**Background**

A state-owned energy utility runs roofed battery-swap stations for electric delivery vehicles. It needs a floor-standing six-axis robot arm with a tray gripper that takes battery modules out of the vehicle and puts them into charging shelves. The utility buys by framework tender. Its own fitters keep the arms running, and other station builders must be able to hang their own tools on them. The controller has its own cabinet.

**Goals**

- 1,500 arms a year.
- Payload 180 kg at the tool face; reach 2,702 mm from the swing axis to the wrist centre.
- Shelves may stand on every side, so the arm swings through a full turn.
- At least 100 degrees/s on the three main axes and 150 degrees/s on the wrist axes.
- Return to a shelf within 0.5 mm.
- Handle modules 430 mm long, 380 mm wide and 70 mm high, of up to 120 kg, with a handle in front. They travel level.
- Each shelf has two locating bushes for 20 mm pins, 280 mm apart.
- Motors, moving cables and other wearing parts can be changed with hand tools, without parting the arm.
- Price without controller: at most EUR 45,000.

**Constraints**

- Floor fixing within 1.5 x 1.2 m, on concrete.
- Arm, floor fixing and gripper together at most 1,500 kg.
- Supply 400 V three-phase; the stations have no compressed air.
- Dust and splashes: IP54.
- Tool face to ISO 9409-1-125-6-M10.
- Safety to ISO 10218-1. If power fails, arm and module stay where they are. A main axis that overruns at full speed is caught mechanically.

The maker is a robot builder with machining, gear-cutting and assembly shops. It buys from foundries, forges, moulders, extruders, sheet-metal shops, coaters and the usual drive and bearing suppliers.

---

**What a full tray at full reach asks**

1. **Loads.** Stretched out, the wrist centre lies 2,702 − 325 = 2,377 mm from the shoulder, so 180 kg puts 4,200 N m on it. With the arm's own weight I estimate 10,700 N m. A gripper of about 44 kg leaves 136 kg for the module; I size tray and axes for 1,400 N. A drawn-in module has its centre 375 mm from the flange axis: 1,400 × 0.375 = 525 N m on the wrist. At 125 degrees/s it also pulls outward with 143 kg × 2.18² × 3.08 m = 2,100 N.

**Covering a 5.4 m circle from a small floor plate**

2. **Serial arm.** A gantry over the same circle needs a frame 5.4 m square, far beyond the floor area allowed. The arm stands on a 1,290 × 1,040 × 25 plate with eight M16 anchors. The shoulder is 325 out, the lower arm 1,150 long, and the wrist centre lies 1,225 ahead of the elbow and 300 above it. With the lower arm 76 degrees forward, reach is 325 + 1,150 sin 76° + 1,261 = 2,702 mm.

3. **Gas spring at the shoulder.** The L reducer is rated at 4,900 N m, less than half the static load. A counterweight 0.8 m behind the axis would need about 970 kg and break the mass limit. A nitrogen spring gives about 34 kN × 0.224 m = 7,600 N m at full reach. It sits on one side, so it tilts the reducer's bearings with up to 36 kN × 0.217 m = 7,800 N m, of 11,000 allowed.

4. **Wrist motors at the elbow.** In the wrist, the three motors (29 kg) would add about 350 N m to the elbow, which has only 260 to spare. They sit behind the gearbox and drive three concentric shafts. The inner one is 22 thick and whirls at about 3,600 rpm, against 2,200 at top speed.

**Torque, axis by axis**

5. Available torque is at most motor × ratio × 0.85, or the reducer's rating if that is lower. Needs marked * are estimates for each axis's worst pose, with a level tray, and on L after the spring's help.

| Axis | Need, N m | Motor, N m × ratio | Rated / peak, N m |
|---|---|---|---|
| S | acceleration | 35 × 150 | 3,136 / 7,840 |
| L | 4,750* | 35 × 201 | 4,900 / 12,250 |
| U | 4,260* | 28 × 190 | 4,520 / 11,300 |
| R | 610* | 11.5 × 110 | 1,000 / 2,500 |
| B | 610* | 11.5 × 113 | 1,000 / 2,500 |
| T | acceleration | 11.5 × 75 | 618 / 1,500 |

S turns about 3,100 kg m² at full reach. There the controller must hold it to its rated torque, since peak torque on top of the spring's tilt would overload L's bearings. That gives 1.0 rad/s², so top speed takes about 2.2 s. Even so, L's bearings may see 7,800 + 3,136 = 10,900 N m of 11,000, too close for an estimate: they must be summed pose by pose, with S's brake. S's own bearings see about 12,900 N m of static tilt, of 20,580 allowed. L's peak torque would make that 12,250 + 7,600 + 2,200 = 22,050, so the controller must limit L there too. On T, the module alone, taken as a point, is 143 × 0.375² = 20 kg m², which rated torque accelerates at 31 rad/s². Cycloidal reducers also serve as the joint bearings, which saves a separate pair on each axis; B alone has one more bearing, on the fork's far side.

**Precision the price can bear**

6. **Spur gears hobbed and hardened, teeth not ground.** The S mesh then has 0.25 mm of backlash at 105 mm radius. Behind the 50:1 reducer that is 0.25 / 105 / 50 × 3,552 = 0.17 mm at the tray's front edge. The reducers' lost motion and the other joints' play come on top, and must be added up against the 0.5 mm. Tooth grinding would cost more than it brings. Only bores and seal tracks are ground.

7. **Repeated sizes.** L and U share a reducer case size, S and L a motor, and the wrist axes another motor.

**Links**

8. **Ductile iron castings** for base, head, lower arm, elbow casing and wrist. Weldments would need many fitted plates and hours of welding at 1,500 a year. The lower arm is a closed box with walls of about 11 mm at mid-length; three 70 mm holes hold and clear its core. One rib carries everything beyond the elbow, so its throat is rounded to 25 mm.

9. **Forearm in A356.** It hangs far out, and iron would weigh 2.6 times as much. A die for a cored piece 585 mm long does not pay at this volume, so it is sand-cast.

**A stop that allows a full turn**

10. A fixed dog takes its own width out of the swing. Here a pin under the head pushes a slider 50 mm along the base, and S stops just past half a turn either way. A full-speed overrun holds about 8.3 kJ; a one-shot buffer takes it with 145 kN over 57 of its 60 mm. It needs more stroke for a motor that drives on, which at peak torque adds 7,840 N m × 0.18 = 1,400 J. L and U meet polyurethane buffers 1.5 degrees past their ranges.

**Drawing and holding a module without air**

11. A 48 V rodless cylinder with 750 mm stroke pulls the module by its handle. At a friction of 0.25 on acetal strips the full load needs 350 N; the cylinder gives 700. The tray is 416 wide inside, with 72 mm between strips and deck. The deck keeps the module on the hook. A spring-shot bolt blocks the hook with 3,000 N, without power.

**Cables through six joints**

12. The harness rises through an 80 mm bore in the S axis, then follows clamps beside the spring to the elbow. The gripper's hose is separate, since it wears first. It unplugs at the elbow and in the gripper. R and B draw it through two rings out of one loop; T winds up another.

13. Two lithium cells keep the encoders' turn counts. They come out through a hatch while the cables stay plugged.

**Making**

- Iron and aluminium castings: sand-cast with draft and a few millimetres of stock, then machined and drilled in jigs.
- Gears: 16MnCr5, turned, hobbed, case-hardened, bores ground.
- Shafts, quill and pins: C45 or 42CrMo4, turned; splines hobbed or broached; most fits ground.
- Floor plate: plasma-cut, drilled and tapped.
- The arm's sheet brackets, guard and covers: laser-cut S235, bent where needed, 4 or 6 mm thick; the stop cover is 12 mm S355.
- Gripper plates: laser-cut 6061; rails and acetal strips sawn from flat bar.
- Bought: motors, reducers, mitre gears, bearings, seals, gas spring, cylinder, lock, buffers, connectors.

**Assembly and service**

1. Bolt base to a stand (its floor plate follows on site); fit stop slider, cable tube, S reducer and centre gear; lower the head on.
2. Fit L reducer, adapter and motor, then the lower arm, cable brackets and S motor.
3. Build the elbow casing with U reducer and motor, and bolt it on.
4. Shrink in the pivot pins; fit the spring empty, then charge it.
5. Build the forearm with its shafts, bolt it on, and add the wrist motors with their pinions.
6. Shim the first bevel gears on the bench, slide the wrist body on to the three splines, then build up the fork and its reducers.
7. Fit the gripper, lay harness and hose, close the connector plate, and grease.

Motors draw out with their pinions or input gears through their own spigot bores. Each takes its brake with it, so L and U need locking pins that hold the arm meanwhile, and the tray must be propped before a wrist motor comes out.

**Check against the brief**

- Payload: to be tested. Estimated torques stay under the ratings, but by only 3% on L and 6% on U; both must be summed again with the weight that the changes below add.
- Reach 2,702 mm and full turn: met.
- Speed: to be tested under load. The gearing gives 115 to 125 degrees/s on the main axes and 175 to 265 on the wrist, with the fastest motor at 3,960 of 4,000 rpm. But 4,750 N m at 100 degrees/s is 8.3 kW, which L's 5.5 kW motor gives only in bursts, as U's 4.4 kW motor does its 7.4. The duty cycle must be set against the motors' curves.
- Return within 0.5 mm: to be tested.
- Module and shelf sizes: met at nominal sizes, with 18 mm free at each side. The 2 mm above is thin, and leaves no room for a swollen module. The deck must sit higher by the swelling that the module's maker allows, and the hook must grow with it.
- Floor area: met, 1.29 × 1.04 m. The anchors' pull in the concrete, at L's peak torque and in a crash, has yet to be worked out.
- Mass: met, at an estimated 1,328 of 1,500 kg before the changes below.
- 400 V, no air: met.
- 1,500 a year: not shown; hours per arm must be compared with the shops' capacity.
- ISO 10218-1: missed while the stops below fail; the rest is to be tested.
- IP54: to be tested. Motors, cylinder and lock must be ordered to it.
- Tool face: met. The counterbores for the T reducer's screws leave only 73 mm free, and the standard's centre bore is 80. So those screws hold a carrier plate, and the tool flange, bored 80, lies over them. Twelve M6 screws join the two, and the tool dowel goes through the flange into the plate. This adds 1.1 kg, or up to 26 N m on L and 14 on U.
- Power failure: to be tested. The lock's bolt holds 3,000 N against 2,100, but the arm and a half-drawn module hang on their brakes. L's must hold 4,750 / 201 = 24 N m, or 53 if the spring has lost its gas; the motor's order must name that.
- Overrun: S and L are missed by the sums. On S, 145 kN × 0.317 m = 46,000 N m, most of it across L's bearings, which allow 11,000; buffer stroke, bearings and tray lock must be worked out together. On L, the payload alone brings 180 × 2.377² × 2.0² / 2 = 2,000 J, or 100 kN over the buffer's whole 20 mm. U is missed: its lugs don't bear a full-speed crash, and their stress at the drive's peak torque, 11,300 / 0.166 = 68 kN on the rear one, is still to be calculated. L and U need longer crash buffers and stronger dogs and lugs; those at the elbow add to L's load. For the longer braking way the gas spring needs more stroke, and L's backward range must end sooner, or the arm strikes the S motor.
- Service with hand tools: missed on the motors of L and U, whose locking pins aren't designed. The pose for the change and the load in it, from arm and gas spring together, must be worked out first, then the pins and their seats in head, lower arm and elbow casing. The rest is to be tested. In the worst poses the hose bends to about 36 mm radius where 90 is usual, so this stays open: its loops and rings must be laid out wider.
- Price: not costed; parts and labour must be priced before release. Unground gear teeth, repeated motors and reducer cases, and sand castings serve it.

The model that follows doesn't have the higher deck, the locking pins, the wider hose loops or the changes for overrun yet. All of them hold up its release.

design.py (build123d, millimetres) builds the pieces and their assembly, and ends with product, the parts list, where each made piece names the folder of its shop programs. Part 1 of 5:

FILE: design.py
"""Six-axis arm of 180 kg payload and 2,702 mm reach, on a floor plate, with a tray gripper for battery modules."""
import math
from bisect import bisect
from functools import cache
from itertools import accumulate

from build123d import *


def circle_of(r, count, first=0.0, step=None, about=(0, 0)):
    """Points on a bolt circle."""
    turns = [math.radians(first + k * (step or 360 / count)) for k in range(count)]
    return [(about[0] + r * math.cos(a), about[1] + r * math.sin(a)) for a in turns]


def both_sides(points):
    """The points and their mirror images, in the order of an outline."""
    return [*points, *[(p[0], -p[1], *p[2:]) for p in reversed(points)]]


# Axes. In each link's frame x points forward, y to the left and z up.
SHOULDER = (325, 650)
ARM_LENGTH, ELBOW_OFFSET, FOREARM_LENGTH, WRIST_LENGTH = 1150, 300, 1225, 235
POSE = {"S": 85, "L": -16, "U": -51.5, "R": 0, "B": -54.5, "T": -5}
RANGE = {"S": (-180, 180), "L": (-60, 76), "U": (-86, 90), "R": (-360, 360), "B": (-130, 130), "T": (-360, 360)}
REDUCTION = {"S": 50, "L": 201, "U": 190, "R": 73, "B": 75, "T": 50}

# Shop standards
STOCK, DRAFT, LEAD_IN, SEAL_LEAD = 4, 1.5, 0.8, 2
PILOT_PLAY, WIDE_PLAY, SEAT_FIT, PRESS, HUB_PRESS = 0.04, 0.2, 0.01, 0.02, 0.04
SHEET, THICK, HEAVY = 4, 6, 10
# Backlash is a share of the module, off each tooth. The S mesh closes at 0.34 of centre error and the wrist pairs at 0.27; pilots and quench take up to 0.21 and 0.17.
BACKLASH = 0.05
FINE_BACKLASH = 0.02  # splines and lapped mitre gears
SHIM, SPLINE_PLAY, HOB_ROOM = 0.5, 0.06, 12
BEND_R = {SHEET: 4, THICK: 8, HEAVY: 16}
PITCH = {3: 0.5, 4: 0.7, 5: 0.8, 6: 1, 8: 1.25, 10: 1.5, 12: 1.75, 16: 2, 20: 2.5, 24: 3}
TAP_DRILL = {3: 2.5, 4: 3.3, 5: 4.2, 6: 5, 8: 6.8, 10: 8.5, 12: 10.2, 16: 14, 20: 17.5, 24: 21}
CLEARANCE = {3: 3.4, 4: 4.5, 5: 5.5, 6: 6.6, 8: 9, 10: 11, 12: 13.5, 16: 17.5, 20: 22}
COUNTERBORE = {4: 8, 5: 9.5, 6: 11, 8: 15, 10: 18, 12: 19.5, 16: 26}
SUNK_HEAD = 2.24 * 6  # ISO 10642 M6
WASHERS = {8: (8.4, 16, 1.6), 10: (10.5, 20, 2)}  # ISO 7089, 300 HV
DOWEL, SMALL_DOWEL = (10, 20), (6, 20)  # ISO 2338
DIAMOND_PIN = (10, 24)  # shut in between the floors of its two holes
MARK_D, MARK_DEPTH, MARK_LEAD, PORT_THREAD = 4, 3, 3, 14

# Floor plate and base
PLATE = (1290, 1040, 25)
ANCHORS = both_sides([(x, 485) for x in (-600, -220, 220, 600)])
FOOT_T = 30
FOOT = both_sides([(-430.5, 252, 12), (-175, 252), (-168, 260), (-85, 260), (-78, 252), (275, 252, 20), (310, 222, 20), (310, 145, 15), (296, 125)])
FOOT_BOLTS = both_sides([(212, 190), (256, 140), (-216, 200), (-268, 208)])
FOOT_DOWELS = both_sides([(178, 222), (256, 190), (-168, 228), (-240, 236)])
DRUM_R, DRUM_TOP, DRUM_FLOOR, BASE_ROOF = 250, 205, 197, 170
BOX_BACK, BOX_FRONT, BOX_HALF, BOX_TOP = -425, -312, 250, 250
WINDOW_HALF, WINDOW_Z = 170, (50, 200)
PANEL_SCREWS = [(y, z) for y in (-186, -62, 62, 186) for z in (37, 213)]
PANEL_SOCKETS = [(-95, 125), (-20, 110)]  # power, encoders
SOCKET_SPANS, INSERT_DEPTH = (130, 83), 10  # size 24 B and 10 B housings
SOCKET_SCREWS = [[(u, v / 2) for u in (-16, 16) for v in (-span, span)] for span in SOCKET_SPANS]
PULLER_SOCKET, USER_SOCKETS = (35, 75), [(35, 145), (35, 110)]  # the gripper's supply, sensor and bus
BASE_CLAMP, BASE_CLAMP_Z, BASE_BOSS, BASE_CLAMP_SCREWS = (-215, 0), 85, -246, [(-35, 124), (35, 124)]
EARTH_STUD, BASE_EARTH, BOX_WALL, LOCK_WASHER = (-145, 75), (-110, 182), BOX_FRONT - 18, 0.7  # on the connector plate, on the base
BOARD, BOARD_AT = (84, 84, 1.6), (112, 115)
HATCH, HATCH_COVER, HATCH_SCREWS = 90, 120, circle_of(53, 4)
BOARD_HOLES, BOARD_HOLE_D = [(u, v) for u in (-37, 37) for v in (-37, 37)], 3.2
CELLS = [(-26, 9.5), (-26, -9.5)]
HOLDER_PEGS = [(x + u, y + v) for x, y in CELLS for u, v in ((2.75, 6), (49.23, -6))]  # Keystone 2460

# S axis
S_CASE_R, S_SPIGOT_D, S_CARRIER_D, S_SEAT, S_CARRIER_TOP = 232, 396, 376, 240, 314
S_CASE_SCREWS = circle_of(214, 16, 4)
S_CARRIER_SCREWS = circle_of(145, 16, 217, 20)  # all round but for the pinion
HEAD_DOWELS = circle_of(170, 1, 7)  # in line with the pinion, so it holds the centre distance
S_CARRIER_PLAY = 0.5  # in the head's seat, so that the seat does not fight the dowel
TUBE_D, TUBE_BORE, TUBE_TOP = 90, 80, 388
TUBE_SCREWS = circle_of(54, 4, 45)
S_MODULE, S_PINION_TEETH, S_GEAR_TEETH = 2.5, 28, 84
S_HUB_D, S_HUB_TOP = 144, 336
S_GEAR_SCREWS = circle_of(60, 6)
# The grease enters the sump under the reducer from the base's left side, rises through reducer and gear room, and leaves in that room's roof
S_INLET_ANGLE, S_INLET_R, S_INLET_Z, S_INLET_DEPTH, S_OUTLET = 105, 246.6, 184, 78, [(-5, -85)]
SUMP_HOLE = circle_of(176, 1, S_INLET_ANGLE)
S_MOTOR, S_MOTOR_FACE = circle_of(S_MODULE * (S_PINION_TEETH + S_GEAR_TEETH) / 2, 1, 187)[0], 413

# Padded stops beyond the controller's limits
# S: a pin under the head takes a slider along, so that the stop lies past half a turn either way.
# At full reach, load and speed the swing holds 7.4 kJ, its motor and gears 0.9. A crash buffer on the slider takes that with 145 kN over 57 of its 60 mm, and is then renewed.
STOP_PIN, STOP_PIN_D, STOP_PIN_Z, STOP_BOSS_D, STOP_BOSS_Z, STOP_SCREW_SEAT = (318, 0), 50, (261, 342), 100, 285, 277
SLIDER_AT, SLIDER_Z, SLIDER_LENGTH, SLIDER_W, SLIDER_H, SLIDER_TRAVEL = (-316, 0), (206, 246), 80, 62, 75, 50
DOG_W, DOG_LENGTH = 32, 40
S_BUFFER, S_BUFFER_STROKE, S_BUFFER_Z = (30, 86), 60, (SLIDER_Z[1] - SLIDER_Z[0]) / 2
WAY_END = DOG_LENGTH / 2 + S_BUFFER[1] + SLIDER_TRAVEL
STOP_COVER, STOP_COVER_SCREWS = (112, 330, 12), [(x, 35 * k) for x in (-42, 42) for k in range(-2, 3)]
# L: two dogs on the lower arm meet buffers on the head's web. U: buffers under two lugs of the elbow casing land on flats on the arm's neck.
OVERRUN, BUFFER_D, BUFFER_H, BUFFER_STUD = 1.5, 50, 20, 16
STOP_ANGLES = {a: (RANGE[a][0] - OVERRUN, RANGE[a][1] + OVERRUN) for a in "LU"}
WEB_X, L_BUFFERS = (326, 388), [(-35, 420), (-10, 424)]
U_BUFFER_D, U_BUFFER_H, U_LUG_FACE, DOG_FACE = 32, 8, -24, -36
U_BUFFERS = [(113, (228, -6)), (137, (-166, -6))]  # seat, place

# Turning head
DECK_Z, DECK_R, PAD_TOP, BOSS_TOP = (320, 372), 262, 375, 384
SHIPPING_PADS = [(-184, 232), (205, 256)]  # x of the middle, y of the face
CHEEK_R, L_CARRIER_FACE, WELL_D, WELL_FLOOR, CHEEK_BACK, HAUNCH_FACE = 180, 85, 290, 150, 215, 88
RIB = [(-205, 360), (-188, 580, 160), (-72, 686, 300), (70, 750, 400), (160, 770), (300, 770), (300, 360)]
HAUNCH_FLOOR = HAUNCH_FACE + 36  # of the pocket that cores the haunch out from behind
ADAPTER_T, ADAPTER_SCREWS = 20, circle_of(132, 6)
L_OUTLET = [(0, 104)]  # the grease leaves on the far side of the reducer from its nipple
LOWER_PIVOT, UPPER_PIVOT, PIVOT_FACE, BALANCER_Y = (360, 400), (-50, 735), -148, -185
RISER_SCREWS = [(84, -45), (84, 35), (42, -74)]
POST_AT, POST_Z, POST_LUG_TOP, POST_SCREWS = Pos(-199, -176, PAD_TOP) * Rot(0, 0, 40), (4, 174), 54, [(y, z) for y in (-16, 16) for z in (15, 43)]
GUIDE_AT, GUIDE_SCREWS = Pos(0, -262, PAD_TOP) * Rot(0, 0, -16), [(15, 60), (65, 60)]

# Motors: flange, spigot, bolt circle, screw, shaft, shaft length, key width, key top
BIG_MOTOR = dict(flange=180, spigot=114.3, circle=200, screw=12, shaft=35, reach=79, key=10, key_top=20.5)
SMALL_MOTOR = dict(flange=130, spigot=110, circle=145, screw=8, shaft=24, reach=58, key=8, key_top=15)
MAIN_MOTOR_LENGTH, ELBOW_MOTOR_LENGTH, WRIST_MOTOR_LENGTH = 230, 170, 145
MOTOR_SPIGOT, SHAFT_SHOULDER = 3, 5  # from the flange: a hub that is screwed home runs 2 clear of the housing

# L and U reducers, from the carrier's face
RV_LENGTH, RV_COVER, RV_CARRIER_D, RV_CASE_D, RV_FLANGE_D, RV_FLANGE = 105, 100, 240, 276, 325, (52, 87)
CLUSTER_R, CLUSTER_W, CLUSTER_HALF, CLUSTER_DEPTH, CLUSTERS = 94, 48, 17, 13, (30, 150, 270)
CLUSTER_SCREWS = [p for a in CLUSTERS for p in circle_of(105, 4, a - 18, 12) + circle_of(83, 3, a - 16, 16)]
L_RING, U_RING = circle_of(150, 32), circle_of(150, 16)

# Lower arm: along it, front, back, left, right, fullness (right, left), widest line
ARM_ROWS = [(-184, -184, 184, -24, 80, (6, 6), 5), (10, -184, 184, -24, 88, (6, 6), 5), (120, -164, 168, -28, 104, (5.5, 6), 5),
            (250, -130, 142, -44, 118, (5, 6), 5), (400, -112, 134, -46, 122, (5, 6), 5), (625, -100, 130, -46, 124, (5, 6), 5),
            (760, -98, 118, -16, 128, (4.5, 6), 5), (880, -104, 112, -7, 140, (4.5, 6), 5), (980, -122, 120, -9, 152, (5.5, 6), 5),
            (1060, -158, 158, -18, 150, (6.5, 6), 5), (1140, -177, 177, -22, 140, (6.5, 6), 5), (1327, -177, 177, -22, 136, (6, 6), 5)]
ARM_ROOM = [(105, -150, 154, -14, 88, (4.5, 5), 5), (190, -131, 141, -23, 99, (4.5, 5), 5), (290, -112, 127, -33, 108, (4.5, 5), 5), (400, -101, 123, -35, 111, (4.5, 5), 5),
            (600, -90, 119, -35, 112, (4.5, 5), 5), (690, -88, 113, -19, 94, (4.5, 5), 5), (780, -87, 105, -2, 94, (4.5, 4), 9),
            (860, -91, 101, 5, 120, (4.5, 4), 18), (930, -98, 102, 5, 122, (4.5, 4), 20), (1000, -114, 112, 4, 112, (4.5, 4), 20)]
ARM_PLANE = Plane((0, 0, 0), x_dir=(0, 0, 1), z_dir=(0, -1, 0))
ARM_INNER, SCOOP_FLOOR, U_CARRIER_FACE, L_RING_SEAT, GATE_FLAT = 8, -118, -78, -48, -182
CORE_HOLES, CORE_HOLE_D, CORE_COVER_D = {(-10, 340): 50, (-12, 560): 50, (-5, 850): 14}, 70, 112  # place: face
CORE_COVER_SCREWS = circle_of(47, 3, 90)
HUB_STEP = [(0, -40), (165, -40), (207, 2, 15), (209, 60), (0, 60)]  # the core stands back, so that the left wall steps down to the hub unbroken
ARM_BOSSES, ARM_BOSS_FACES, RIM_D = circle_of(162, 2, 140, 48, (0, ARM_LENGTH)), (-116, -126), (384, 364)
# The scoop over the elbow's screws runs out at the top, and ends in a lip on the neck.
SCOOP_MOUTH, SCOOP_HALF, SCOOP_Z, SCOOP_CORNER, SCOOP_SLOPE, SCOOP_BLEND, SCOOP_LIP = -168, 163, (966, 1420), 135, 32, 25, 14
SCOOP_TAP, ARM_LUG = (-63, ARM_LENGTH - 56), (-152, -128, 200, 232)
ARM_NIPPLES = [((-80, -30), -78), ((-62, ARM_LENGTH - 36), SCOOP_FLOOR + 1)]
# The pivot pins are shrunk in (H7/u6), to 95 MPa; the spring's 36 kN takes 55 of that away at the seat's mouth, so they never rock.
PIN_D, PIN_SEAT, PIN_DEPTH, PIN_COLLAR, PIN_END, SHRINK_FIT = 45, 55, 60, 17, 57, 0.08
# Keepers: diameter, thickness, screw, thickness under its head. They span a gap, and stay elastic under the 72, 31 and 17 kN of their screws
KEEPER, PINION_KEEPER, MITRE_KEEPER = (52, 12, 12, 5), (32, 8, 8, 8), (34, 8.5, 6, 8.5)

# Elbow casing
CASING_R, CASING_FACE, U_MOTOR_FACE = 176, U_CARRIER_FACE + RV_FLANGE[1], 80
# One rib carries the gearbox and all beyond it. Its throat behind is round, its left face flares out, and it is blended into the gearbox
CASING_RIB, RIB_FACE, RIB_BLEND = [(-110, 110), (130, -95), (320, 215, 30), (300, 260), (160, 260), (160, 155, 25), (0, 155)], 16, 10
RIB_FLARE = [(0, 72), (168, 72, 15), (208, 112, 20), (265, 112, 30), (330, 72, 30), (420, 72), (420, 130), (0, 130)]
RIB_POCKET = [(196, 170, 16), (268, 170, 16), (186, 40, 16)]  # keeps the flare as thin as the rest of the casting
GEARBOX_BACK, NOSE_FACE, NOSE_R, NOSE_BORE, NOSE_SPIGOT = 135, 350, 108, 124, 123.9
WRIST_MODULE, PINION_TEETH, SHAFT_GEAR_TEETH, GEAR_FACE = 2, 34, 51, 16
WRIST_MOTORS = {"R": (0, 85), "B": (68, -51), "T": (-68, -51)}  # from the R axis
GEAR_PLANE = {"T": 166, "B": 188, "R": 222}
NOSE_SCREWS = circle_of(95, 12, 15)
GEARBOX_HALF, GEARBOX_INLET = 137, (210, 214)
GEARBOX_OUTLET, U_OUTLET = (235, 305), [(0, -112)]  # grease
BRACKET_Y, BRACKET_SCREWS = -211, [(-160, 296), (-160, 340)]
GUARD_SEAT, GUARD_SPACER, GUARD_SCREWS, GUARD_TIES = 167, 55, [(-150, 48), (-124, 48)], [(65, 58), (65, 178)]

# Forearm and its shafts
FOREARM_END, FOREARM_FLANGE_R, R_SPIGOT_D, R_CARRIER_D, R_CARRIER_FACE = 925, 102, 164, 148, 1042
R_CASE_SCREWS, R_CARRIER_SCREWS = circle_of(91, 12, 15), circle_of(62, 4, -45, 30) + circle_of(62, 4, 135, 30)
ROOT_CLIPS, ROOT_PAD_TOP = [(-32, 455), (32, 455)], 84  # the seats of the hose's first two clips
HOSE_GUIDES = [((15, 510), 86, -11), ((-20, 670), 76, -10)]  # the rings that the hose slides in: place, top of the pad, turn
GUIDE_RING, GUIDE_AXIS, GUIDE_LUG, GUIDE_HOLES = (34, 52, 40), (-40, 22), 8, [(0, -11), (0, 11)]  # ring: bore, outside, length
NOSE_DOWELS, R_CASE_DOWELS = circle_of(95, 1, 90), circle_of(91, 1, 90)  # at each end the spigot centres and one diamond pin sets the angle
R_BEARING_Z, BEARING_CAP_Z, BEARING_CAP_SCREWS = (343, 356), 326, circle_of(47.5, 4, 45)
# Each shaft is located by one bearing behind, and slides in a spline (module, teeth, length) in front; the three splines enter one after another.
R_TUBE = dict(d=60, bore=44, seat=55, start=260, hub=282, key=271, track=890, spline=(1, 52, 28), end=958)
B_TUBE = dict(d=40, bore=25, seat=35, start=217, bearing=(238, 258), key=227.5, spline=(1, 35, 22), end=1050)
T_SHAFT = dict(d=22, seat=17, stub=15, start=163, bearing=(198, 215.5), key=181, spline=(0.8, 20, 17), end=1073)
BIG_KEY, SMALL_KEY = (8, 5, 18, 3.1), (5, 5, 14, 3)  # DIN 6885-3 and -1: width, height, length, depth in the shaft

# Wrist, from the point where R, B and T meet
NECK_FACE = R_CARRIER_FACE - FOREARM_LENGTH
BARREL_R, BARREL_BORE, BARREL_Y, BARREL_FLOOR = 67, 98, (-65, 48), 37
BARREL_PORT, CHEEK_PORT, WEB_PORT = (0, 15), (128, 76), (124, -55)  # grease
NECK_BORE, NECK_END, SLEEVE_Z, SLEEVE_SCREWS = 70, -34, (60, 8 - NECK_FACE), circle_of(43, 4)  # the cartridge of the first two mitre gears
QUILL_D, QUILL_END, QUILL_BEARINGS, MITRE_SHAFT_END = 40, 196, (SLEEVE_Z[0], 140), 168
NEEDLE_BEARING, NEEDLES_AT = (22, 28, 12), 128
QUILL_SEATS = (32 + HUB_PRESS, NEEDLE_BEARING[1] - PRESS)
# The B mitre gears' teeth pull toward the apex with 250 N. Their fit holds 9 kN; two dog-point screws secure the first, a keeper the second
MITRE_LIP, MITRE_HUB_R, MITRE_DOG_Z, DOG_POINT, DOG_HOLE = (28, 5.5), 26, 50, (4, 3), (4.1, 3.5)
B_CARRIER_SCREWS, B_CASE_SCREWS, B_COVER_SCREWS = circle_of(58, 16), circle_of(93, 12, 15), circle_of(109, 6)
B_DRUM_R, B_DRUM_Y, B_CASE_D, B_ROOM_D, B_SEAT = 116, (-138, -68), 170, 204, -100
CHEEK_Y, GEAR_FLOOR, FORK_FACE, CROSS_X = (50, 88), 68, 155, 110
FORK_CLIP, FORK_CLIP_TURN, FORK_SPACER = (70, 10), 16, 12  # the hose's clip, on a bush that is welded to the side cover
SIDE_TEETH = 30
IDLER = (CROSS_X / 2, math.sqrt((WRIST_MODULE * SIDE_TEETH) ** 2 - (CROSS_X / 2) ** 2))
GEAR_ROOM = [(-52, -52, 50), (40, -52, 60), (149, -39, 38), (149, 44, 38), (62, 66, 40), (-52, 52, 50)]
CHEEK = both_sides([(-100, 130, 98), (FORK_FACE, 58, 8)])
SIDE_COVER_SCREWS = both_sides([(-72, 40), (10, 84), (85, 66), (144, 49)])
TRUNNION_D, TRUNNION_SEAT, TRUNNION_SEAL, TRUNNION_SPIGOT, TRUNNION_SCREWS = 75, 95, 90, 46, circle_of(30, 4, 45)
TRUNNION_SCREW_SEAT = BARREL_Y[1] + 9
SEAT_BOSS_R, BARREL_CHAMFER = 47, 6  # a boss walls in the carrier's seat in the fork, and the barrel's edge is chamfered to pass it
T_CASE_SCREWS, T_CARRIER_SCREWS, T_SPIGOT_D, T_CARRIER_D, T_CARRIER_FACE = circle_of(70, 4, 42, 32) + circle_of(70, 4, 222, 32), circle_of(44, 12, 15), 112, 104, 210
TOOL_SCREWS, TOOL_DOWEL, FLANGE_D, FLANGE_BORE = circle_of(62.5, 6), circle_of(62.5, 1, 90), 160, 80
# The T reducer's screws would cut into the flange's centre bore, so they hold a carrier plate behind it
T_PLATE_FACE, T_PLATE_SPIGOT, T_PLATE_BORE, FLANGE_SCREWS = 222, (110, 225), 63, circle_of(68, 12, 15)

# Lip seals. The tracks of those on the wrist's shafts are hardened to 55 HRC or more, and plunge-ground.
SEALS = {"Tube": (TUBE_D, 110, 12), "Input": (50, 72, 8), "R": (62, 80, 10), "B": (50, 62, 7), "T": (28, 40, 5), "Forearm": (R_TUBE["seat"], 72, 8),
         "Quill": (45, 62, 8), "Small": (*NEEDLE_BEARING[:2], 4), "Fork": (TRUNNION_D, TRUNNION_SEAL, 6)}

# Balancer and cable clamps
EYE_R, EYE_W, EYE_REACH, EYE_BORE, CAP_T = 65, 66, 135, 75 - PRESS, 30
EYE_LEDGE, EYE_ROOM = 13, 66  # beside the bearing, which lies on the line of the spring
CAP_SCREWS = circle_of(46, 6)
EYE_NIPPLE_ANGLE, EYE_TAP, EYE_SHANK = 195, (-112, 0), 39
CYLINDER_D, CYLINDER_LENGTH, ROD_D = 110, 395, 74
SLEEVE_D, LINER_D, LINER_LENGTH, SADDLE_SPAN = 45, 60, 70, 86
RAIL_CLAMPS = [(35, 85), (35, -395)]
# The sleeves end at the clamps, which grip the wires themselves. Liners, clip and gland insert are drawn as squeezed, a twentieth under their wires' 26, 20, 17 and 14.5
LINER_BORES, GRIP_D = {"Saddle liner": 25, "Post liner": 19, "Arm liner": 16.5}, 14
CONDUIT_D, CONDUIT_BORE = 25, 19
ELBOW_SOCKETS = [(-180, z) for z in (378, 402, 426)]  # the gripper's sensor, bus and supply

# Gripper, from the middle of the tool flange
HOUSING_X, HOUSING_HALF, HOUSING_H, GRIP_PLATE = (-84, 290), 165, 100, 15
RING_SEAT_D, RING_SEAT = FLANGE_BORE - 0.1, 6
TRAY_X, TRAY_HALF, TRAY_FLOOR, TRAY_T, DECK_T, DECK_END, WALL_T = (-100, 850), 220, -208, 6, 10, 420, 12
ADAPTER_FIXINGS = both_sides([(x, HOUSING_HALF - GRIP_PLATE / 2) for x in (-60, 20, 170, 270)])
DECK_FIXINGS = both_sides([(x, TRAY_HALF - WALL_T / 2) for x in (-70, 80, 230, 390)])
FLOOR_FIXINGS = both_sides([(x, TRAY_HALF - WALL_T / 2) for x in (-70, 150, 370, 590, 810)])
WALL_FIXINGS = [(TRAY_X[0] + WALL_T / 2, y) for y in (-120, 120)]
COVER_FIXINGS = [(y, z) for y in (GRIP_PLATE / 2 - HOUSING_HALF, HOUSING_HALF - GRIP_PLATE / 2) for z in (-40, -75)]
MODULE_HOME = 160  # where a module's face lies when it is drawn in
STRIP, STRIP_Y, STRIP_FIXINGS = (TRAY_X[1] - MODULE_HOME, 30, 20), 140, [(x, 0) for x in (-280, 0, 280)]
STRIP_X = TRAY_X[1] - STRIP[0] / 2
WEAR_STRIP, WEAR_SCREWS, WEAR_SEAT = (430, STRIP[1], 6), [(x, 0) for x in (-180, -60, 60, 180)], 2.5
LEAD_STRIP, LEAD_SCREWS = (STRIP[0] - WEAR_STRIP[0] - 2, *WEAR_STRIP[1:]), [(x, 0) for x in (-90, 0, 90)]
WEAR_X, LEAD_X = MODULE_HOME + WEAR_STRIP[0] / 2, TRAY_X[1] - LEAD_STRIP[0] / 2
HOUSING_DOWELS = [(x, side * (HOUSING_HALF - GRIP_PLATE / 2)) for x, side in ((-20, 1), (220, -1))]
LID, LID_AT, LID_SCREWS = (176, 68), (-52, -60), both_sides([(-81, 27), (81, 27)])
SIDE_LID, SIDE_LID_AT, SIDE_LID_SCREWS = (90, 66), (-22, -57), both_sides([(-28, 26), (28, 26)])
TIP_PLATE, TIP_PLATE_AT, TIP_SCREWS = (80, 56), (TRAY_X[1] - 50, 34), [(-25, 0), (25, 0)]
SLIDE_X, END_BLOCK, CARRIAGE_LENGTH = (-48, 842), 25, 90
STROKE = SLIDE_X[1] - SLIDE_X[0] - 2 * END_BLOCK - CARRIAGE_LENGTH
SLIDE_FIXINGS = both_sides([(SLIDE_X[0] + END_BLOCK / 2, 20), (SLIDE_X[1] - END_BLOCK / 2, 20)])
CARRIAGE_X, DRIVE_FACE, DRIVE_TOP, DRIVE_SOCKETS = SLIDE_X[0] + END_BLOCK + CARRIAGE_LENGTH / 2, 100, 89, [(92, 78), (64, 78)]
HOOK_SCREWS, HOOK_EAR = both_sides([(-30, 18), (30, 18)]), (10, -50)
HOOK_FOLD = MODULE_HOME - HEAVY - BEND_R[HEAVY] - CARRIAGE_X
BOLT_D, BOLT_STROKE, LOCK_BODY, LOCK_SCREWS = 14, 10, (50, 100, 64), [(x, y) for x in (-17, 17) for y in (-10, -90)]
LOCK_AT = (CARRIAGE_X + HOOK_EAR[0] + BOLT_D / 2 + 0.5, HOOK_EAR[1] - 5)  # the middle of the lock's face
LOCK_SOCKET, LOCK_OUTPUT, SOCKET_H = (0, -55), (DRIVE_FACE + 30, 64), 8
SENSOR_TIE = (150, 110)
HAND_CLIP, HAND_CLIP_TURN, HAND_SPACER = (7, 101), 14, 15  # the hose's clip on the adapter plate


# Features. A point (u, v) across an axis gives the other two coordinates, in the order x, y, z.
CUT = Mode.SUBTRACT
ACROSS = {"X": Plane.YZ, "Y": Plane.XZ, "Z": Plane.XY}


def point(axis, level, uv=(0, 0)):
    xyz = list(uv[:2])
    xyz.insert("XYZ".index(axis), level)
    return Vector(*xyz)


def facing(way, level, uv=(0, 0)):
    """A place whose z points that way, such as "-Y"."""
    return Location(Plane(point(way[1], level, uv), x_dir=point(way[1], 0, (1, 0)), z_dir=point(way[1], int(way[0] + "1"))))


def spots(way, level, points):
    return [facing(way, level, p) for p in points]


def shifted(points, by):
    return [(p[0] + by[0], p[1] + by[1], *p[2:]) for p in points]


def placed(frame, points):
    return [tuple((frame * Pos(*p)).position)[:2] for p in points]


def outline(corners):
    """A face through corners (u, v) or (u, v, radius)."""
    runs = []
    for before, here, after in zip([corners[-1], *corners], corners, [*corners[1:], corners[0]]):
        p = Vector(here[:2])
        a, b = (Vector(before[:2]) - p).normalized(), (Vector(after[:2]) - p).normalized()
        r, half = (here[2] if len(here) > 2 else 0), math.radians(a.get_angle(b)) / 2
        runs.append([p + a * (r / math.tan(half)), p + (a + b).normalized() * (r / math.sin(half) - r), p + b * (r / math.tan(half))] if r else [p])
    edges = []
    for run, following in zip(runs, [*runs[1:], runs[0]]):
        edges += [Edge.make_three_point_arc(*run)] if len(run) > 1 else []
        edges += [Edge.make_line(run[-1], following[0])] if (run[-1] - following[0]).length > 1e-6 else []
    face = Face(Wire(edges))
    return face if face.normal_at().Z > 0 else outline(corners[::-1])


def oblong(u0, u1, v0, v1, r=0):
    return outline([(u0, v0, r), (u1, v0, r), (u1, v1, r), (u0, v1, r)])


def pad(sketch, axis, start, end, draft=0, edge=0, back_edge=0, mode=Mode.ADD):
    """Extrudes a sketch along an axis, with draft, and with the edges of its far and near face rounded."""
    way = point(axis, math.copysign(1, end - start))
    face = Pos(point(axis, start)) * (ACROSS[axis] * sketch.face())
    solid = Solid.extrude(face, way * abs(end - start))
    if draft:
        solid = solid.draft([f for f in solid.faces() if abs(f.normal_at().dot(way)) < 0.01], Plane(point(axis, start), z_dir=way), draft)
    for radius, k in ((edge, -1), (back_edge, 0)):
        if radius:
            solid = solid.fillet(radius, solid.faces().sort_by(Axis((0, 0, 0), way))[k].edges())
    return add(solid, mode=mode)


def turned(profile, axis="Z", at=(0, 0), mode=Mode.ADD):
    """Revolves a profile of (radius, level) or (radius, level, corner radius)."""
    solid = Solid.revolve(Plane.XZ * outline(profile), 360, Axis.Z)
    return add(facing("+" + axis, 0, at) * solid, mode=mode)


def blend(form, radius, where=lambda p: True):
    """Rounds the inside corners of a casting, as far as it is built."""
    sides, corners = {}, []
    for face in form.faces():
        for edge in face.edges():
            sides.setdefault(edge, []).append(face)
    for edge, faces in sides.items():
        p = edge @ 0.5
        if len(faces) == 2 and where(p) and faces[0].normal_at(p).cross(faces[1].normal_at(p)).dot(edge % 0.5) < -0.2:
            corners.append(edge)
    fillet(corners, radius)


def disc(d, axis, start, end, at=(0, 0), mode=Mode.ADD):
    return turned([(0, start), (d / 2, start), (d / 2, end), (0, end)], axis, at, mode)


def bored(axis, mouth, steps, at=(0, 0)):
    """A stepped bore of (diameter, floor), with a lead-in chamfer at each step."""
    profile, top = [(0, mouth)], mouth
    for d, floor in steps:
        profile += [(d / 2 + LEAD_IN, top), (d / 2, top + math.copysign(LEAD_IN, floor - top)), (d / 2, floor)]
        top = floor
    turned([*profile, (0, top)], axis, at, CUT)


def holes(places, profile):
    tool = Solid.revolve(Plane.XZ * outline(profile), 360, Axis.Z)
    add([at * tool for at in places], mode=CUT)


def drilled(places, d, depth):
    holes(places, [(0, 0), (d / 2, 0), (d / 2, -depth), (0, -depth)])


def tapped(places, m, depth):
    """Blind threads, with the tap drill three pitches deeper."""
    r, end = TAP_DRILL[m] / 2, depth + 3 * PITCH[m]
    holes(places, [(0, 0), (m / 2, 0), (m / 2, -depth), (r, -depth), (r, -end), (0, -end - r * math.tan(math.radians(20)))])


def grease_ports(places, depth, thread=PORT_THREAD, spot=0):
    """M10 threads whose tap drill goes on into a grease room; spot: height of a spot face's room above them."""
    top = [(0, spot), (11, spot), (11, 0)] if spot else [(0, 0)]
    holes(places, [*top, (5, 0), (5, -thread), (TAP_DRILL[10] / 2, -thread), (TAP_DRILL[10] / 2, -depth), (0, -depth)])


def counterbored(seats, m, above, below, d=None):
    """Clearance holes below the screws' seats, and room for the heads above them."""
    r, head = CLEARANCE[m] / 2, (d or COUNTERBORE[m]) / 2
    holes(seats, [(0, above), (head, above), (head, 0), (r, 0), (r, -below), (0, -below)])


def blind(places, d, depth, above=0):
    holes(places, [(0, above), (d / 2, above), (d / 2, -depth), (0, -depth - 0.3 * d)])


def radial(angle, r, level, frame=Pos()):
    """A place on a round face about the frame's z, looking outward."""
    return frame * Rot(0, 0, angle) * facing("+X", r, (0, level))


# Each joint has two marks that line up at its zero. They give the motor's turn, and the encoder the place within that turn
ZERO_MARKS = {
    "S case": [radial(105, S_CASE_R - 12, 294)],
    "head": [radial(105, 220, 313), radial(90, 142, -88, facing("-Y", 0, SHOULDER))],
    "L case": [radial(90, RV_CASE_D / 2, 15)],
    "arm": [radial(180, ARM_ROWS[-1][2], 2, facing("-Y", 0, (0, ARM_LENGTH)))],
    "casing": [radial(180, CASING_R, -18, facing("-Y", 0))],
    "R case": [radial(0, 93, 1022)],
    "wrist": [facing("+Y", 78, (NECK_FACE + 5, 0)), facing("+Y", 44, (-110, 0))],
    "fork": [facing("-X", CHEEK[0][0], (CHEEK_Y[0] + 8, 0))],
    "T case": [radial(0, 79, T_CARRIER_FACE - 11)],
    "flange": [radial(-90, FLANGE_D / 2, T_CARRIER_FACE + 3)],
}


def zero_marks(name):
    r = MARK_D / 2
    holes(ZERO_MARKS[name], [(0, MARK_LEAD), (r, MARK_LEAD), (r, -MARK_DEPTH), (0, -MARK_DEPTH - 0.6 * r)])


def cluster_outlines(about):
    """The three kidney pockets in which a carrier's screws sit."""
    with BuildSketch() as kidneys:
        for angle in CLUSTERS:
            SlotArc(Edge.make_three_point_arc(*circle_of(CLUSTER_R, 3, angle - CLUSTER_HALF, CLUSTER_HALF, about)), CLUSTER_W)
    return kidneys.faces()


def cluster_pockets(start, end, about):
    for kidney in cluster_outlines(about):
        pad(kidney, "Y", start, end, mode=CUT)


def keyway(width, to, start, end):
    pad(oblong(0, to, -width / 2, width / 2), "Z", start, end, mode=CUT)


def key_top(key, d):
    return d / 2 - key[3] + key[1] + 0.2


def keyseat(key, d, middle):
    width, _, length, depth = key
    pad(oblong(-width / 2, width / 2, middle - length / 2, middle + length / 2, width / 2), "X", d / 2 - depth, d, mode=CUT)


def flank(module, teeth, backlash, steps=2):
    """(radius, half angle) of an involute tooth, from root to tip."""
    pitch, pressure = module * teeth / 2, math.radians(20)
    base, root, tip = pitch * math.cos(pressure), pitch - 1.25 * module, pitch + module
    involute = lambda a: math.tan(a) - a
    half = lambda r: (math.pi * module / 2 - backlash) / (2 * pitch) + involute(pressure) - involute(math.acos(min(base / r, 1)))
    low = max(base, root)
    return [(r, half(r)) for r in (root, *[low + (tip - low) * k / steps for k in range(steps + 1)])]


def spur_outline(module, teeth, backlash):
    polar = lambda r, a: Vector(r * math.cos(a), r * math.sin(a))
    side, step, edges = flank(module, teeth, backlash * module), 2 * math.pi / teeth, []
    for k in range(teeth):
        up, down = [polar(r, k * step - a) for r, a in side], [polar(r, k * step + a) for r, a in side]
        edges += [Edge.make_three_point_arc(*up[1:]), Edge.make_line(up[3], down[3]), Edge.make_three_point_arc(*down[:0:-1])]
        edges += [Edge.make_line(*ends[:2]) for ends in (up, down) if side[1][0] > side[0][0]]
        edges.append(Edge.make_line(down[0], polar(side[0][0], (k + 1) * step - side[0][1])))
    return Face(Wire(edges))


def spline_sizes(spline):
    """Diameters: the neck behind the teeth, the socket's bore, and the teeth's tips."""
    module, teeth, _ = spline
    return module * (teeth - 2.75), module * (teeth - 1), module * (teeth + 2)


def socket_outline(spline):
    """The broach of a spline's socket."""
    module, teeth, _ = spline
    side = flank(module, teeth, FINE_BACKLASH * module - SPLINE_PLAY, 3)[1:]
    side = [*side, (side[-1][0] + 0.2 * module, side[-1][1])]
    gap = [*[(r, -a) for r, a in side], *side[::-1]]
    return [(r * math.cos(a + 2 * math.pi * k / teeth), r * math.sin(a + 2 * math.pi * k / teeth)) for k in range(teeth) for r, a in gap]


def spline_socket(spline, start, end):
    pad(outline(socket_outline(spline)), "Z", start, end, mode=CUT)


def meshing(phase, teeth, toward, other_teeth):
    """The angle at which a gear, lying toward (u, v) of another, has its teeth in that one's gaps."""
    line = math.degrees(math.atan2(toward[1], toward[0]))
    return line + 180 + (180 + (line - phase) * teeth) / other_teeth


def flange_frame(fold, t=THICK):
    """Of a fold (start, end, angle) on a sheet's edge: the edge's frame, the bend's axis in it, and the flange's frame (x outward, y along the edge)."""
    start, end, angle = fold
    edge = Pos(*start) * Rot(0, 0, math.degrees(math.atan2(end[1] - start[1], end[0] - start[0])) - 90)
    height = t + BEND_R[t] if angle > 0 else -BEND_R[t]
    return edge, Axis((0, 0, height), (0, -angle, 0)), edge * Pos(0, 0, height) * Rot(0, -angle, 0) * Pos(0, 0, -height)


def flange(fold, sketch, points=(), d=0, t=THICK):
    edge, axis, frame = flange_frame(fold, t)
    add(edge * Solid.revolve(Plane.YZ * oblong(0, math.dist(*fold[:2]), 0, t), abs(fold[2]), axis))
    add(frame * Solid.extrude(sketch, (0, 0, t)))
    if points:
        drilled([frame * Pos(*p, t) for p in points], d, t)


def section(x, y0, y1, z0, z1, n, mid, slope):
    """The outline across X at x: y0 to y1 wide at height mid, z0 to z1 high; n is its fullness above and below, slope its draft."""
    y, half, edges = (y0 + y1) / 2, (y1 - y0) / 2, []
    for high, power in zip((z1 - mid, z0 - mid), n):
        lean = min(slope * abs(high), 0.6 * half)
        turns = [k * math.pi / 400 for k in range(401)]
        rise = [abs(math.sin(t)) ** (2 / power) if 0 < k < 400 else 0 for k, t in enumerate(turns)]
        fine = [Vector(x, y + (half - lean * r) * math.copysign(abs(math.cos(t)) ** (2 / power), math.cos(t)), mid + high * r) for t, r in zip(turns, rise)]
        run = [0, *accumulate((b - a).length for a, b in zip(fine, fine[1:]))]
        marks = [(bisect(run, s := run[-1] * k / 16) - 1, s) for k in range(1, 16)]
        points = [fine[0], *(fine[i] + (fine[i + 1] - fine[i]) * ((s - run[i]) / (run[i + 1] - run[i])) for i, s in marks), fine[-1]]
        ways = [Vector(0, -lean, way * high).normalized() * min(run[-1] / 16, 2 * abs(high)) for way in (1, -1)]
        edges.append(Edge.make_spline(points, ways, parameters=list(range(17)), scale=False))
    return Wire(edges)


def rounded(row, depth, how):
    """Rows that close an end over depth: a "barrel" about z, or "flat" with an edge of that radius."""
    x, y0, y1, z0, z1, n, mid = row
    y, out = (y0 + y1) / 2, []
    for f in (0.12, 0.2, 0.3, 0.4, 0.5, 0.6, 0.7, 0.8, 0.87, 0.93, 0.97, 0.99, 1):
        fy, fz, edge = (f, (1 - (1 - f * f) ** (n[0] / 2)) ** (1 / n[0]), 0) if how == "barrel" else (1, 1, abs(depth) * (1 - f))
        full = tuple(2.5 + (p - 2.5) * f * f for p in n) if how == "barrel" else n
        out.append((x + depth * (1 - math.sqrt(1 - f * f)), y + (y0 - y) * fy + edge, y + (y1 - y) * fy - edge, mid + (z0 - mid) * fz + edge, mid + (z1 - mid) * fz - edge, full, mid))
    return out


def even(rows, count):
    """Rows at even steps, on curves that pass through the given ones and never overshoot them."""
    flat = [(*r[:5], *r[5], r[6]) for r in rows]
    steps = [math.hypot(b[0] - a[0], max(abs(v - u) for u, v in zip(a[1:5], b[1:5]))) for a, b in zip(flat, flat[1:])]
    rates = [[(v - u) / h for u, v in zip(a, b)] for a, b, h in zip(flat, flat[1:], steps)]
    slopes = [rates[0], *([2 * p * q / (p + q) if p * q > 0 else 0 for p, q in zip(a, b)] for a, b in zip(rates, rates[1:])), rates[-1]]
    out = []
    for i in range(count):
        s, k = i * sum(steps) / (count - 1), 0
        while k < len(steps) - 1 and s > steps[k]:
            s, k = s - steps[k], k + 1
        t, h = s / steps[k], steps[k]
        r = [(1 + 2 * t) * (1 - t) ** 2 * a + t * (1 - t) ** 2 * h * p + t * t * (3 - 2 * t) * b + t * t * (t - 1) * h * q for a, b, p, q in zip(flat[k], flat[k + 1], slopes[k], slopes[k + 1])]
        out.append((*r[:5], (r[5], r[6]), r[7]))
    return out


def lofted(rows, start=None, end=None, count=20, at=Plane.XY):
    """A smooth solid along X through rows; start and end (depth, how) close its ends."""
    rows = [*(rounded(rows[0], *start) if start else rows[:1]), *rows[1:-1], *(rounded(rows[-1], -end[0], end[1])[::-1] if end else rows[-1:])]
    rows = even(rows, count)
    near = [(rows[max(k - 1, 0)], rows[min(k + 1, count - 1)]) for k in range(count)]
    steep = [min(math.hypot(1, max(abs(b[1] - a[1]), abs(b[2] - a[2])) / (b[0] - a[0])), 4) for a, b in near]
    return Solid.make_loft([at * section(*r, math.tan(math.radians(DRAFT)) * s) for r, s in zip(rows, steep)])


def motor_screws(motor, about=(0, 0)):
    return circle_of(motor["circle"] / 2, 4, 45, about=about)


# Castings: each comes from the foundry with its stock, and is then machined.
def base_room(bottom=-STOCK):
    """The hollow under drum, neck and connector box, which the harness runs through"""
    with BuildPart() as room:
        turned([(0, bottom), (230, bottom), (227, 105, 20), (192, 145, 10), (190, BASE_ROOF, 10), (0, BASE_ROOF)])
        pad(oblong(BOX_BACK + 14, BOX_WALL, 20 - BOX_HALF, BOX_HALF - 20, 12), "Z", bottom, BOX_TOP - 14, edge=8)
        pad(oblong(BOX_WALL - 48, BOX_WALL + 20, -195, 195, 10), "Z", BOX_TOP, SLIDER_Z[0] - 10, mode=CUT)
        pad(oblong(BOX_BACK + 30, -100, -150, 150, 12), "Z", bottom, 160, edge=8)
        pad(oblong(100, 272, -96, 96, 12), "Z", bottom, 160, edge=8)
        pad(oblong(BASE_BOSS, BASE_BOSS + 32, -56, 56, 8), "Z", BASE_ROOF, 106, mode=CUT)
        disc(TUBE_D - 2 * STOCK, "Z", 100, DRUM_TOP + 30)
        pad(oblong(-WINDOW_HALF, WINDOW_HALF, *WINDOW_Z, 15), "X", BOX_BACK + 20, BOX_BACK - 20)
    return room.part


@cache
def base_form():
    top = DRUM_TOP + STOCK
    with BuildPart() as form:
        turned([(0, 0), (DRUM_R, 0), (DRUM_R - 4, top, 10), (S_SPIGOT_D / 2 - STOCK, top), (S_SPIGOT_D / 2 - STOCK - 1, DRUM_FLOOR + STOCK), (0, DRUM_FLOOR + STOCK)])
        pad(oblong(BOX_BACK - 5, BOX_FRONT, -BOX_HALF, BOX_HALF, 22), "Z", 0, BOX_TOP, 1, edge=14)
        pad(oblong(BOX_FRONT - 40, -252, -176, 176, 22), "Z", 0, BOX_TOP - 2, 1, edge=12)
        pad(oblong(BOX_FRONT, -120, -170, 170, 20), "Z", 0, DRUM_FLOOR - 2, 1, edge=10)
        pad(oblong(150, 293, -118, 118, 18), "Z", 0, 185, 1, edge=12)
        blend(form, 4, lambda p: math.hypot(p.X, p.Y) > S_SPIGOT_D / 2)
        pad(outline(FOOT), "Z", -STOCK, FOOT_T, DRAFT, edge=4)
        blend(form, 8, lambda p: p.Z < FOOT_T + 1)
    return form.part


S_INLET = radial(S_INLET_ANGLE, S_INLET_R, S_INLET_Z)
STOP_SEAT = Pos(*SLIDER_AT) * oblong(-STOP_COVER[0] / 2 - 1, STOP_COVER[0] / 2 + 24, -STOP_COVER[1] / 2 - 1, STOP_COVER[1] / 2 + 1, 14)
SLIDER_WAY = Pos(*SLIDER_AT) * oblong(-SLIDER_W / 2 - 0.25, SLIDER_W / 2 + 0.25, -WAY_END, WAY_END, 8.5)


def make_base():
    with BuildPart() as base:
        add(base_form())
        add(base_room(), mode=CUT)
        pad(oblong(-500, 400, -300, 300), "Z", 0, -10, mode=CUT)
        pad(oblong(-300, 300, -10, 300), "X", BOX_BACK, BOX_BACK - 20, mode=CUT)
        disc(2 * DRUM_R, "Z", DRUM_TOP, DRUM_TOP + 10, mode=CUT)
        bored("Z", DRUM_TOP, [(S_SPIGOT_D, DRUM_FLOOR), (TUBE_D, BASE_ROOF - 1)])
        tapped(spots("+Z", DRUM_TOP, S_CASE_SCREWS), 16, 29)
        tapped(spots("+Z", DRUM_FLOOR, TUBE_SCREWS), 6, 14)
        counterbored(spots("+Z", FOOT_T - 2, FOOT_BOLTS), 20, 5, FOOT_T, d=39)
        drilled(spots("+Z", FOOT_T, FOOT_DOWELS), 16, FOOT_T)
        drilled(spots("-X", BOX_BACK, PANEL_SCREWS), 6, 15)
        tapped(spots("-X", BASE_BOSS, BASE_CLAMP_SCREWS), 8, 14)
        tapped(spots("-X", BOX_WALL, [BASE_EARTH]), 6, 10)
        grease_ports([S_INLET], S_INLET_DEPTH)
        blind(spots("+Z", DRUM_FLOOR, SUMP_HOLE), 8, DRUM_FLOOR - S_INLET_Z)
        pad(STOP_SEAT, "Z", SLIDER_Z[1], BOX_TOP + 1, mode=CUT)
        pad(SLIDER_WAY, "Z", *SLIDER_Z, mode=CUT)
        tapped(spots("+Z", SLIDER_Z[1], shifted(STOP_COVER_SCREWS, SLIDER_AT)), 10, 26)
    return base.part


@cache
def head_deck():
    low, top = DECK_Z
    (rear_x, rear_y), (front_x, front_y) = SHIPPING_PADS
    with BuildPart() as deck:
        turned([(0, S_CARRIER_TOP - STOCK), (S_CARRIER_D / 2 - STOCK - 1, S_CARRIER_TOP - STOCK), (S_CARRIER_D / 2 - STOCK, 304), (218, 304), (222, low), (DECK_R, low),
                (DECK_R - 2, top, 6), (120, top, 5), (116, BOSS_TOP + STOCK), (0, BOSS_TOP + STOCK)])
        pad(oblong(rear_x - 55, rear_x + 55, -rear_y - STOCK, rear_y + STOCK, 10), "Z", low, top, DRAFT, edge=4)
        pad(oblong(front_x - 55, front_x + 55, -front_y - STOCK, front_y + STOCK, 10), "Z", low, top, DRAFT, edge=4)
        pad(outline([(-150, 100), (200, -140), (385, -140, 30), (440, 120, 60), (440, 222, 20), (-150, 222)]), "Z", low, top, DRAFT, edge=4)
        turned([(0, STOP_BOSS_Z), (STOP_BOSS_D / 2 - 2, STOP_BOSS_Z, 4), (STOP_BOSS_D / 2, low, 6), (STOP_BOSS_D / 2 + 8, low), (STOP_BOSS_D / 2 + 8, low + 5), (0, low + 5)], "Z", STOP_PIN)
        turned([(0, STOP_BOSS_Z), (STOP_PIN_D / 2 - STOCK, STOP_BOSS_Z), (17, STOP_PIN_Z[1] - STOCK, 4), (0, STOP_PIN_Z[1] - STOCK)], "Z", STOP_PIN, CUT)
        pad(Pos(*S_MOTOR) * oblong(-95, 95, -95, 95, 30), "Z", top - 10, S_MOTOR_FACE + STOCK, DRAFT)
        pad(Pos(0, 0, -PAD_TOP) * POST_AT * oblong(THICK - STOCK, 36, -32, 32, 8), "Z", top - 2, PAD_TOP + POST_LUG_TOP, DRAFT)
        pad(Pos(0, 0, -PAD_TOP) * GUIDE_AT * oblong(-4, 84, 44, 76, 8), "Z", top - 2, PAD_TOP + 3, 5)
        turned([(0, BOSS_TOP + STOCK), (60, BOSS_TOP + STOCK), (62, S_MOTOR_FACE + 10), (0, S_MOTOR_FACE + 10)], mode=CUT)
        blend(deck, 5, lambda p: p.Z > top - 2 and abs(p.Y) < 200 and -200 < p.X < 100)
    return deck.part


def head_room():
    """The greased room of centre gear and pinion"""
    with BuildPart() as room:
        turned([(0, 280), (113, 280), (115, S_CARRIER_TOP - STOCK), (112, 359, 4), (0, 359)])
        turned([(0, 280), (29, 280), (30, S_CARRIER_TOP - STOCK), (31, 326), (46, 327, 4), (46, 394, 4), (0, 394)], "Z", S_MOTOR)
    return room.part


HAUNCH_POCKET = oblong(284, 396, DECK_Z[1] + 8, 464, 24)
PIVOT_CORE = [(0, PIVOT_FACE - STOCK), (PIN_SEAT / 2 - STOCK, PIVOT_FACE - STOCK), (19, PIVOT_FACE + 34, 6), (0, PIVOT_FACE + 34)]

@cache
def head_casting():
    face = L_CARRIER_FACE - 6 - STOCK
    with BuildPart() as casting:
        pad(outline(RIB), "Y", 168, CHEEK_BACK - 2, edge=6, back_edge=6)
        pad(outline([(-183, 385, 12), (-168, 571, 140), (-61, 669, 280), (76, 731, 380), (170, 752, 12), (170, 385, 12)]), "Y", 160, 192, edge=8, mode=CUT)
        pad(outline([(190, 360), (432, 360), (470, 600), (190, 600)]), "Y", 158, CHEEK_BACK - 4, edge=10, back_edge=10)
        pad(oblong(150, 270, 164, CHEEK_BACK - 1, 8), "Z", 750, 786, edge=3)
        pad(oblong(250, 426, HAUNCH_FACE, 190, 16), "Z", 360, 560)  # the haunch carries the balancer's moment from the hub into web and deck
        pad(oblong(*WEB_X, 350, 460, 10), "Y", -100, HAUNCH_FACE + 10)
        turned([(30, L_CARRIER_FACE - STOCK), (RV_CARRIER_D / 2 - STOCK - 1, L_CARRIER_FACE - STOCK), (RV_CARRIER_D / 2 - STOCK, face), (140, face), (146, 100, 15), (CHEEK_R - 2, 118, 15),
                (CHEEK_R, CHEEK_BACK, 10), (30, CHEEK_BACK)], "Y", SHOULDER)
        turned([(0, 60), (30, 60), (30, WELL_FLOOR + STOCK), (WELL_D / 2 - STOCK, WELL_FLOOR + STOCK), (WELL_D / 2 - STOCK, 164), (150, 164, 3), (153, 220), (0, 220)], "Y", SHOULDER, CUT)
        disc(80, "Y", 180, 220, (50, 560), CUT)  # way of the L motor's leads
        pad(HAUNCH_POCKET, "Y", CHEEK_BACK + 1, HAUNCH_FLOOR, DRAFT, edge=10, mode=CUT)
        pad(outline([(150, 360), (380, 360), (370, 450, 20), (270, 452, 100), (190, 490, 20)]), "Y", -128, -86, edge=12, back_edge=12)
        turned([(0, PIVOT_FACE - STOCK), (54, PIVOT_FACE - STOCK), (57, -72, 14), (0, -72)], "Y", LOWER_PIVOT)
        turned(PIVOT_CORE, "Y", LOWER_PIVOT, CUT)
        add(head_deck())
        blend(casting, 5, lambda p: p.Z > DECK_Z[1] - 1 and -130 < p.Y < 0 and 150 < p.X < 300)
        blend(casting, 3, lambda p: abs(p.Z - DECK_Z[1]) < 0.1 and p.Y > 0 and p.X < 100)
        blend(casting, 15, lambda p: abs(p.Y - HAUNCH_FACE) < 0.1 and DECK_Z[1] + 1 < p.Z < 470)
        blend(casting, 5, lambda p: abs(p.Z - DECK_Z[1]) < 0.1 and -20 < p.Y < 150 and 245 < p.X < WEB_X[0] + 1)
        add(head_room(), mode=CUT)
    return casting.part


def pivot_seat(at):
    bored("Y", PIVOT_FACE, [(PIN_SEAT, PIVOT_FACE + PIN_DEPTH + 1)], at)
    tapped(spots("-Y", PIVOT_FACE + PIN_DEPTH + 1, [at]), 12, 20)


L_BUFFER_SEATS = [facing(*at) for at in zip(("-X", "+X"), WEB_X, L_BUFFERS)]
POST_HOLES = [POST_AT * at for at in spots("-X", THICK, POST_SCREWS)]
PAD_MIDDLES = [facing(way, side * y, (x, sum(DECK_Z) / 2)) for x, y in SHIPPING_PADS for side, way in ((1, "+Y"), (-1, "-Y"))]


def make_turning_head():
    with BuildPart() as head:
        add(head_casting())
        disc(450, "Z", 300, S_CARRIER_TOP - 7, mode=CUT)
        bored("Z", S_CARRIER_TOP - 7, [(S_CARRIER_D, S_CARRIER_TOP)])
        pad(Pos(*S_MOTOR) * oblong(-100, 100, -100, 100), "Z", S_MOTOR_FACE, S_MOTOR_FACE + 10, mode=CUT)
        pad(oblong(-30, 125, -125, 125), "Z", BOSS_TOP, BOSS_TOP + 10, mode=CUT)
        disc(116, "Z", BOSS_TOP, BOSS_TOP + 10, mode=CUT)
        bored("Z", BOSS_TOP, [(110, BOSS_TOP - 12), (96, 350)])
        bored("Z", S_MOTOR_FACE, [(BIG_MOTOR["spigot"], S_MOTOR_FACE - 5), (84, 390)], S_MOTOR)
        add(GUIDE_AT * Solid.extrude(oblong(-6, 86, 42, 78), (0, 0, 5)), mode=CUT)
        tapped(spots("+Z", PAD_TOP, placed(GUIDE_AT, GUIDE_SCREWS)), 8, 15)
        add(POST_AT * Pos(0, 0, POST_Z[0] - 1) * Solid.extrude(oblong(-10, THICK, -40, 40), (0, 0, POST_LUG_TOP)), mode=CUT)
        tapped(POST_HOLES, 6, 13)
        tapped(spots("+Z", BOSS_TOP, RISER_SCREWS), 8, 15)
        grease_ports(spots("+Z", BOSS_TOP, S_OUTLET), 30)
        tapped(spots("+Z", S_MOTOR_FACE, motor_screws(BIG_MOTOR, S_MOTOR)), 12, 21)
        counterbored(spots("+Z", DECK_Z[1] - 12, S_CARRIER_SCREWS), 16, 60, 50)
        disc(300, "Y", 70, L_CARRIER_FACE - 6, SHOULDER, CUT)
        bored("Y", L_CARRIER_FACE - 6, [(RV_CARRIER_D, L_CARRIER_FACE)], SHOULDER)
        bored("Y", 164, [(WELL_D, WELL_FLOOR)], SHOULDER)
        cluster_pockets(WELL_FLOOR, WELL_FLOOR - CLUSTER_DEPTH, SHOULDER)
        drilled(spots("+Y", WELL_FLOOR, shifted(CLUSTER_SCREWS, SHOULDER)), CLEARANCE[12], 70)
        tapped(spots("+Y", WELL_FLOOR, shifted(ADAPTER_SCREWS, SHOULDER)), 10, 19)
        drilled(spots("+Y", WELL_FLOOR, shifted(L_OUTLET, SHOULDER)), CLEARANCE[10], 70)
        disc(120, "Y", PIVOT_FACE, PIVOT_FACE - 6, LOWER_PIVOT, CUT)
        pivot_seat(LOWER_PIVOT)
        for x, y in SHIPPING_PADS:
            for side in (1, -1):
                pad(oblong(x - 70, x + 60, DECK_Z[0] - 2, DECK_Z[1] + 2), "Y", side * y, side * (y + 10), mode=CUT)
        tapped([at * Pos(dx, 0) for at in PAD_MIDDLES for dx in (-30, 30)], 16, 25)
        blind(PAD_MIDDLES, 8, 12)
        blind(spots("-Z", S_CARRIER_TOP, HEAD_DOWELS), DOWEL[0], DOWEL[1] / 2 + 2)
        bored("Z", STOP_BOSS_Z, [(STOP_PIN_D, STOP_PIN_Z[1])], STOP_PIN)
        tapped(spots("-Z", STOP_PIN_Z[1], [STOP_PIN]), 12, 18)
        tapped(L_BUFFER_SEATS, 10, BUFFER_STUD + 2)
        zero_marks("head")
    return head.part


def arm_room(past=10):
    with BuildPart() as room:
        add(lofted(ARM_ROOM, (10, "flat"), (10, "flat"), 30, ARM_PLANE))
        for at in ((0, 0), ELBOW):
            disc(354, "Y", -150, 50, at, CUT)
        turned(HUB_STEP, "Y", mode=CUT)
        turned([(0, -110), (48, -110), (44, -76, 10), (20, -74, 4), (18, -52, 6), (0, -52)], "Y", UPPER_PIVOT, CUT)
        for at, face in CORE_HOLES.items():
            turned([(0, face - 22), (CORE_COVER_D / 2, face - 22), (CORE_COVER_D / 2 + 8, face), (0, face)], "Y", at, CUT)
            turned([(0, face - 50), (CORE_HOLE_D / 2 + 2, face - 50), (CORE_HOLE_D / 2 - past / 25, face + past), (0, face + past)], "Y", at)
    return room.part


ELBOW = (0, ARM_LENGTH)
L_CUP = [(RV_FLANGE_D + 5, L_CARRIER_FACE - RV_FLANGE[1]), (RV_CASE_D, L_CARRIER_FACE - RV_LENGTH - 4)]
U_CUP = [(RV_FLANGE_D + 5, U_CARRIER_FACE + RV_FLANGE[0] - 15), (RV_CASE_D + 6, U_CARRIER_FACE + 6), (RV_CARRIER_D, U_CARRIER_FACE)]


def swung(corners, angle):
    """An outline (x, z) turned about y."""
    return [(*placed(Rot(0, 0, -angle), [p[:2]])[0], *p[2:]) for p in corners]


# Dogs and flats are laid out where they meet their buffers, and swung back to the arm
L_FACES, U_FACES = (WEB_X[0] - BUFFER_H - SHOULDER[0], WEB_X[1] + BUFFER_H - SHOULDER[0]), [seat - U_BUFFER_H for seat, _ in U_BUFFERS]
L_DOGS = [swung([(L_FACES[0], -150), (L_FACES[0], -262, 5), (-52, -258, 12), (-135, -100)], -STOP_ANGLES["L"][0]),
          swung([(L_FACES[1], -130), (L_FACES[1], -244, 5), (108, -230, 30), (172, -30)], -STOP_ANGLES["L"][1])]
U_FLATS = [shifted(swung(corners, -angle), ELBOW) for angle, corners in zip(STOP_ANGLES["U"], (
    [(170, U_FACES[0]), (256, U_FACES[0], 60), (330, 78), (170, 78)], [(-128, U_FACES[1]), (-188, U_FACES[1], 40), (-262, 96), (-128, 96)]))]


def dog(corners, start, end, level):
    """A drafted dog whose outline is true at that level, where it first meets the buffer."""
    grown = outline(corners).outer_wire().offset_2d(abs(level - start) * math.tan(math.radians(DRAFT)))
    pad(Face(grown), "Y", start, end, DRAFT)
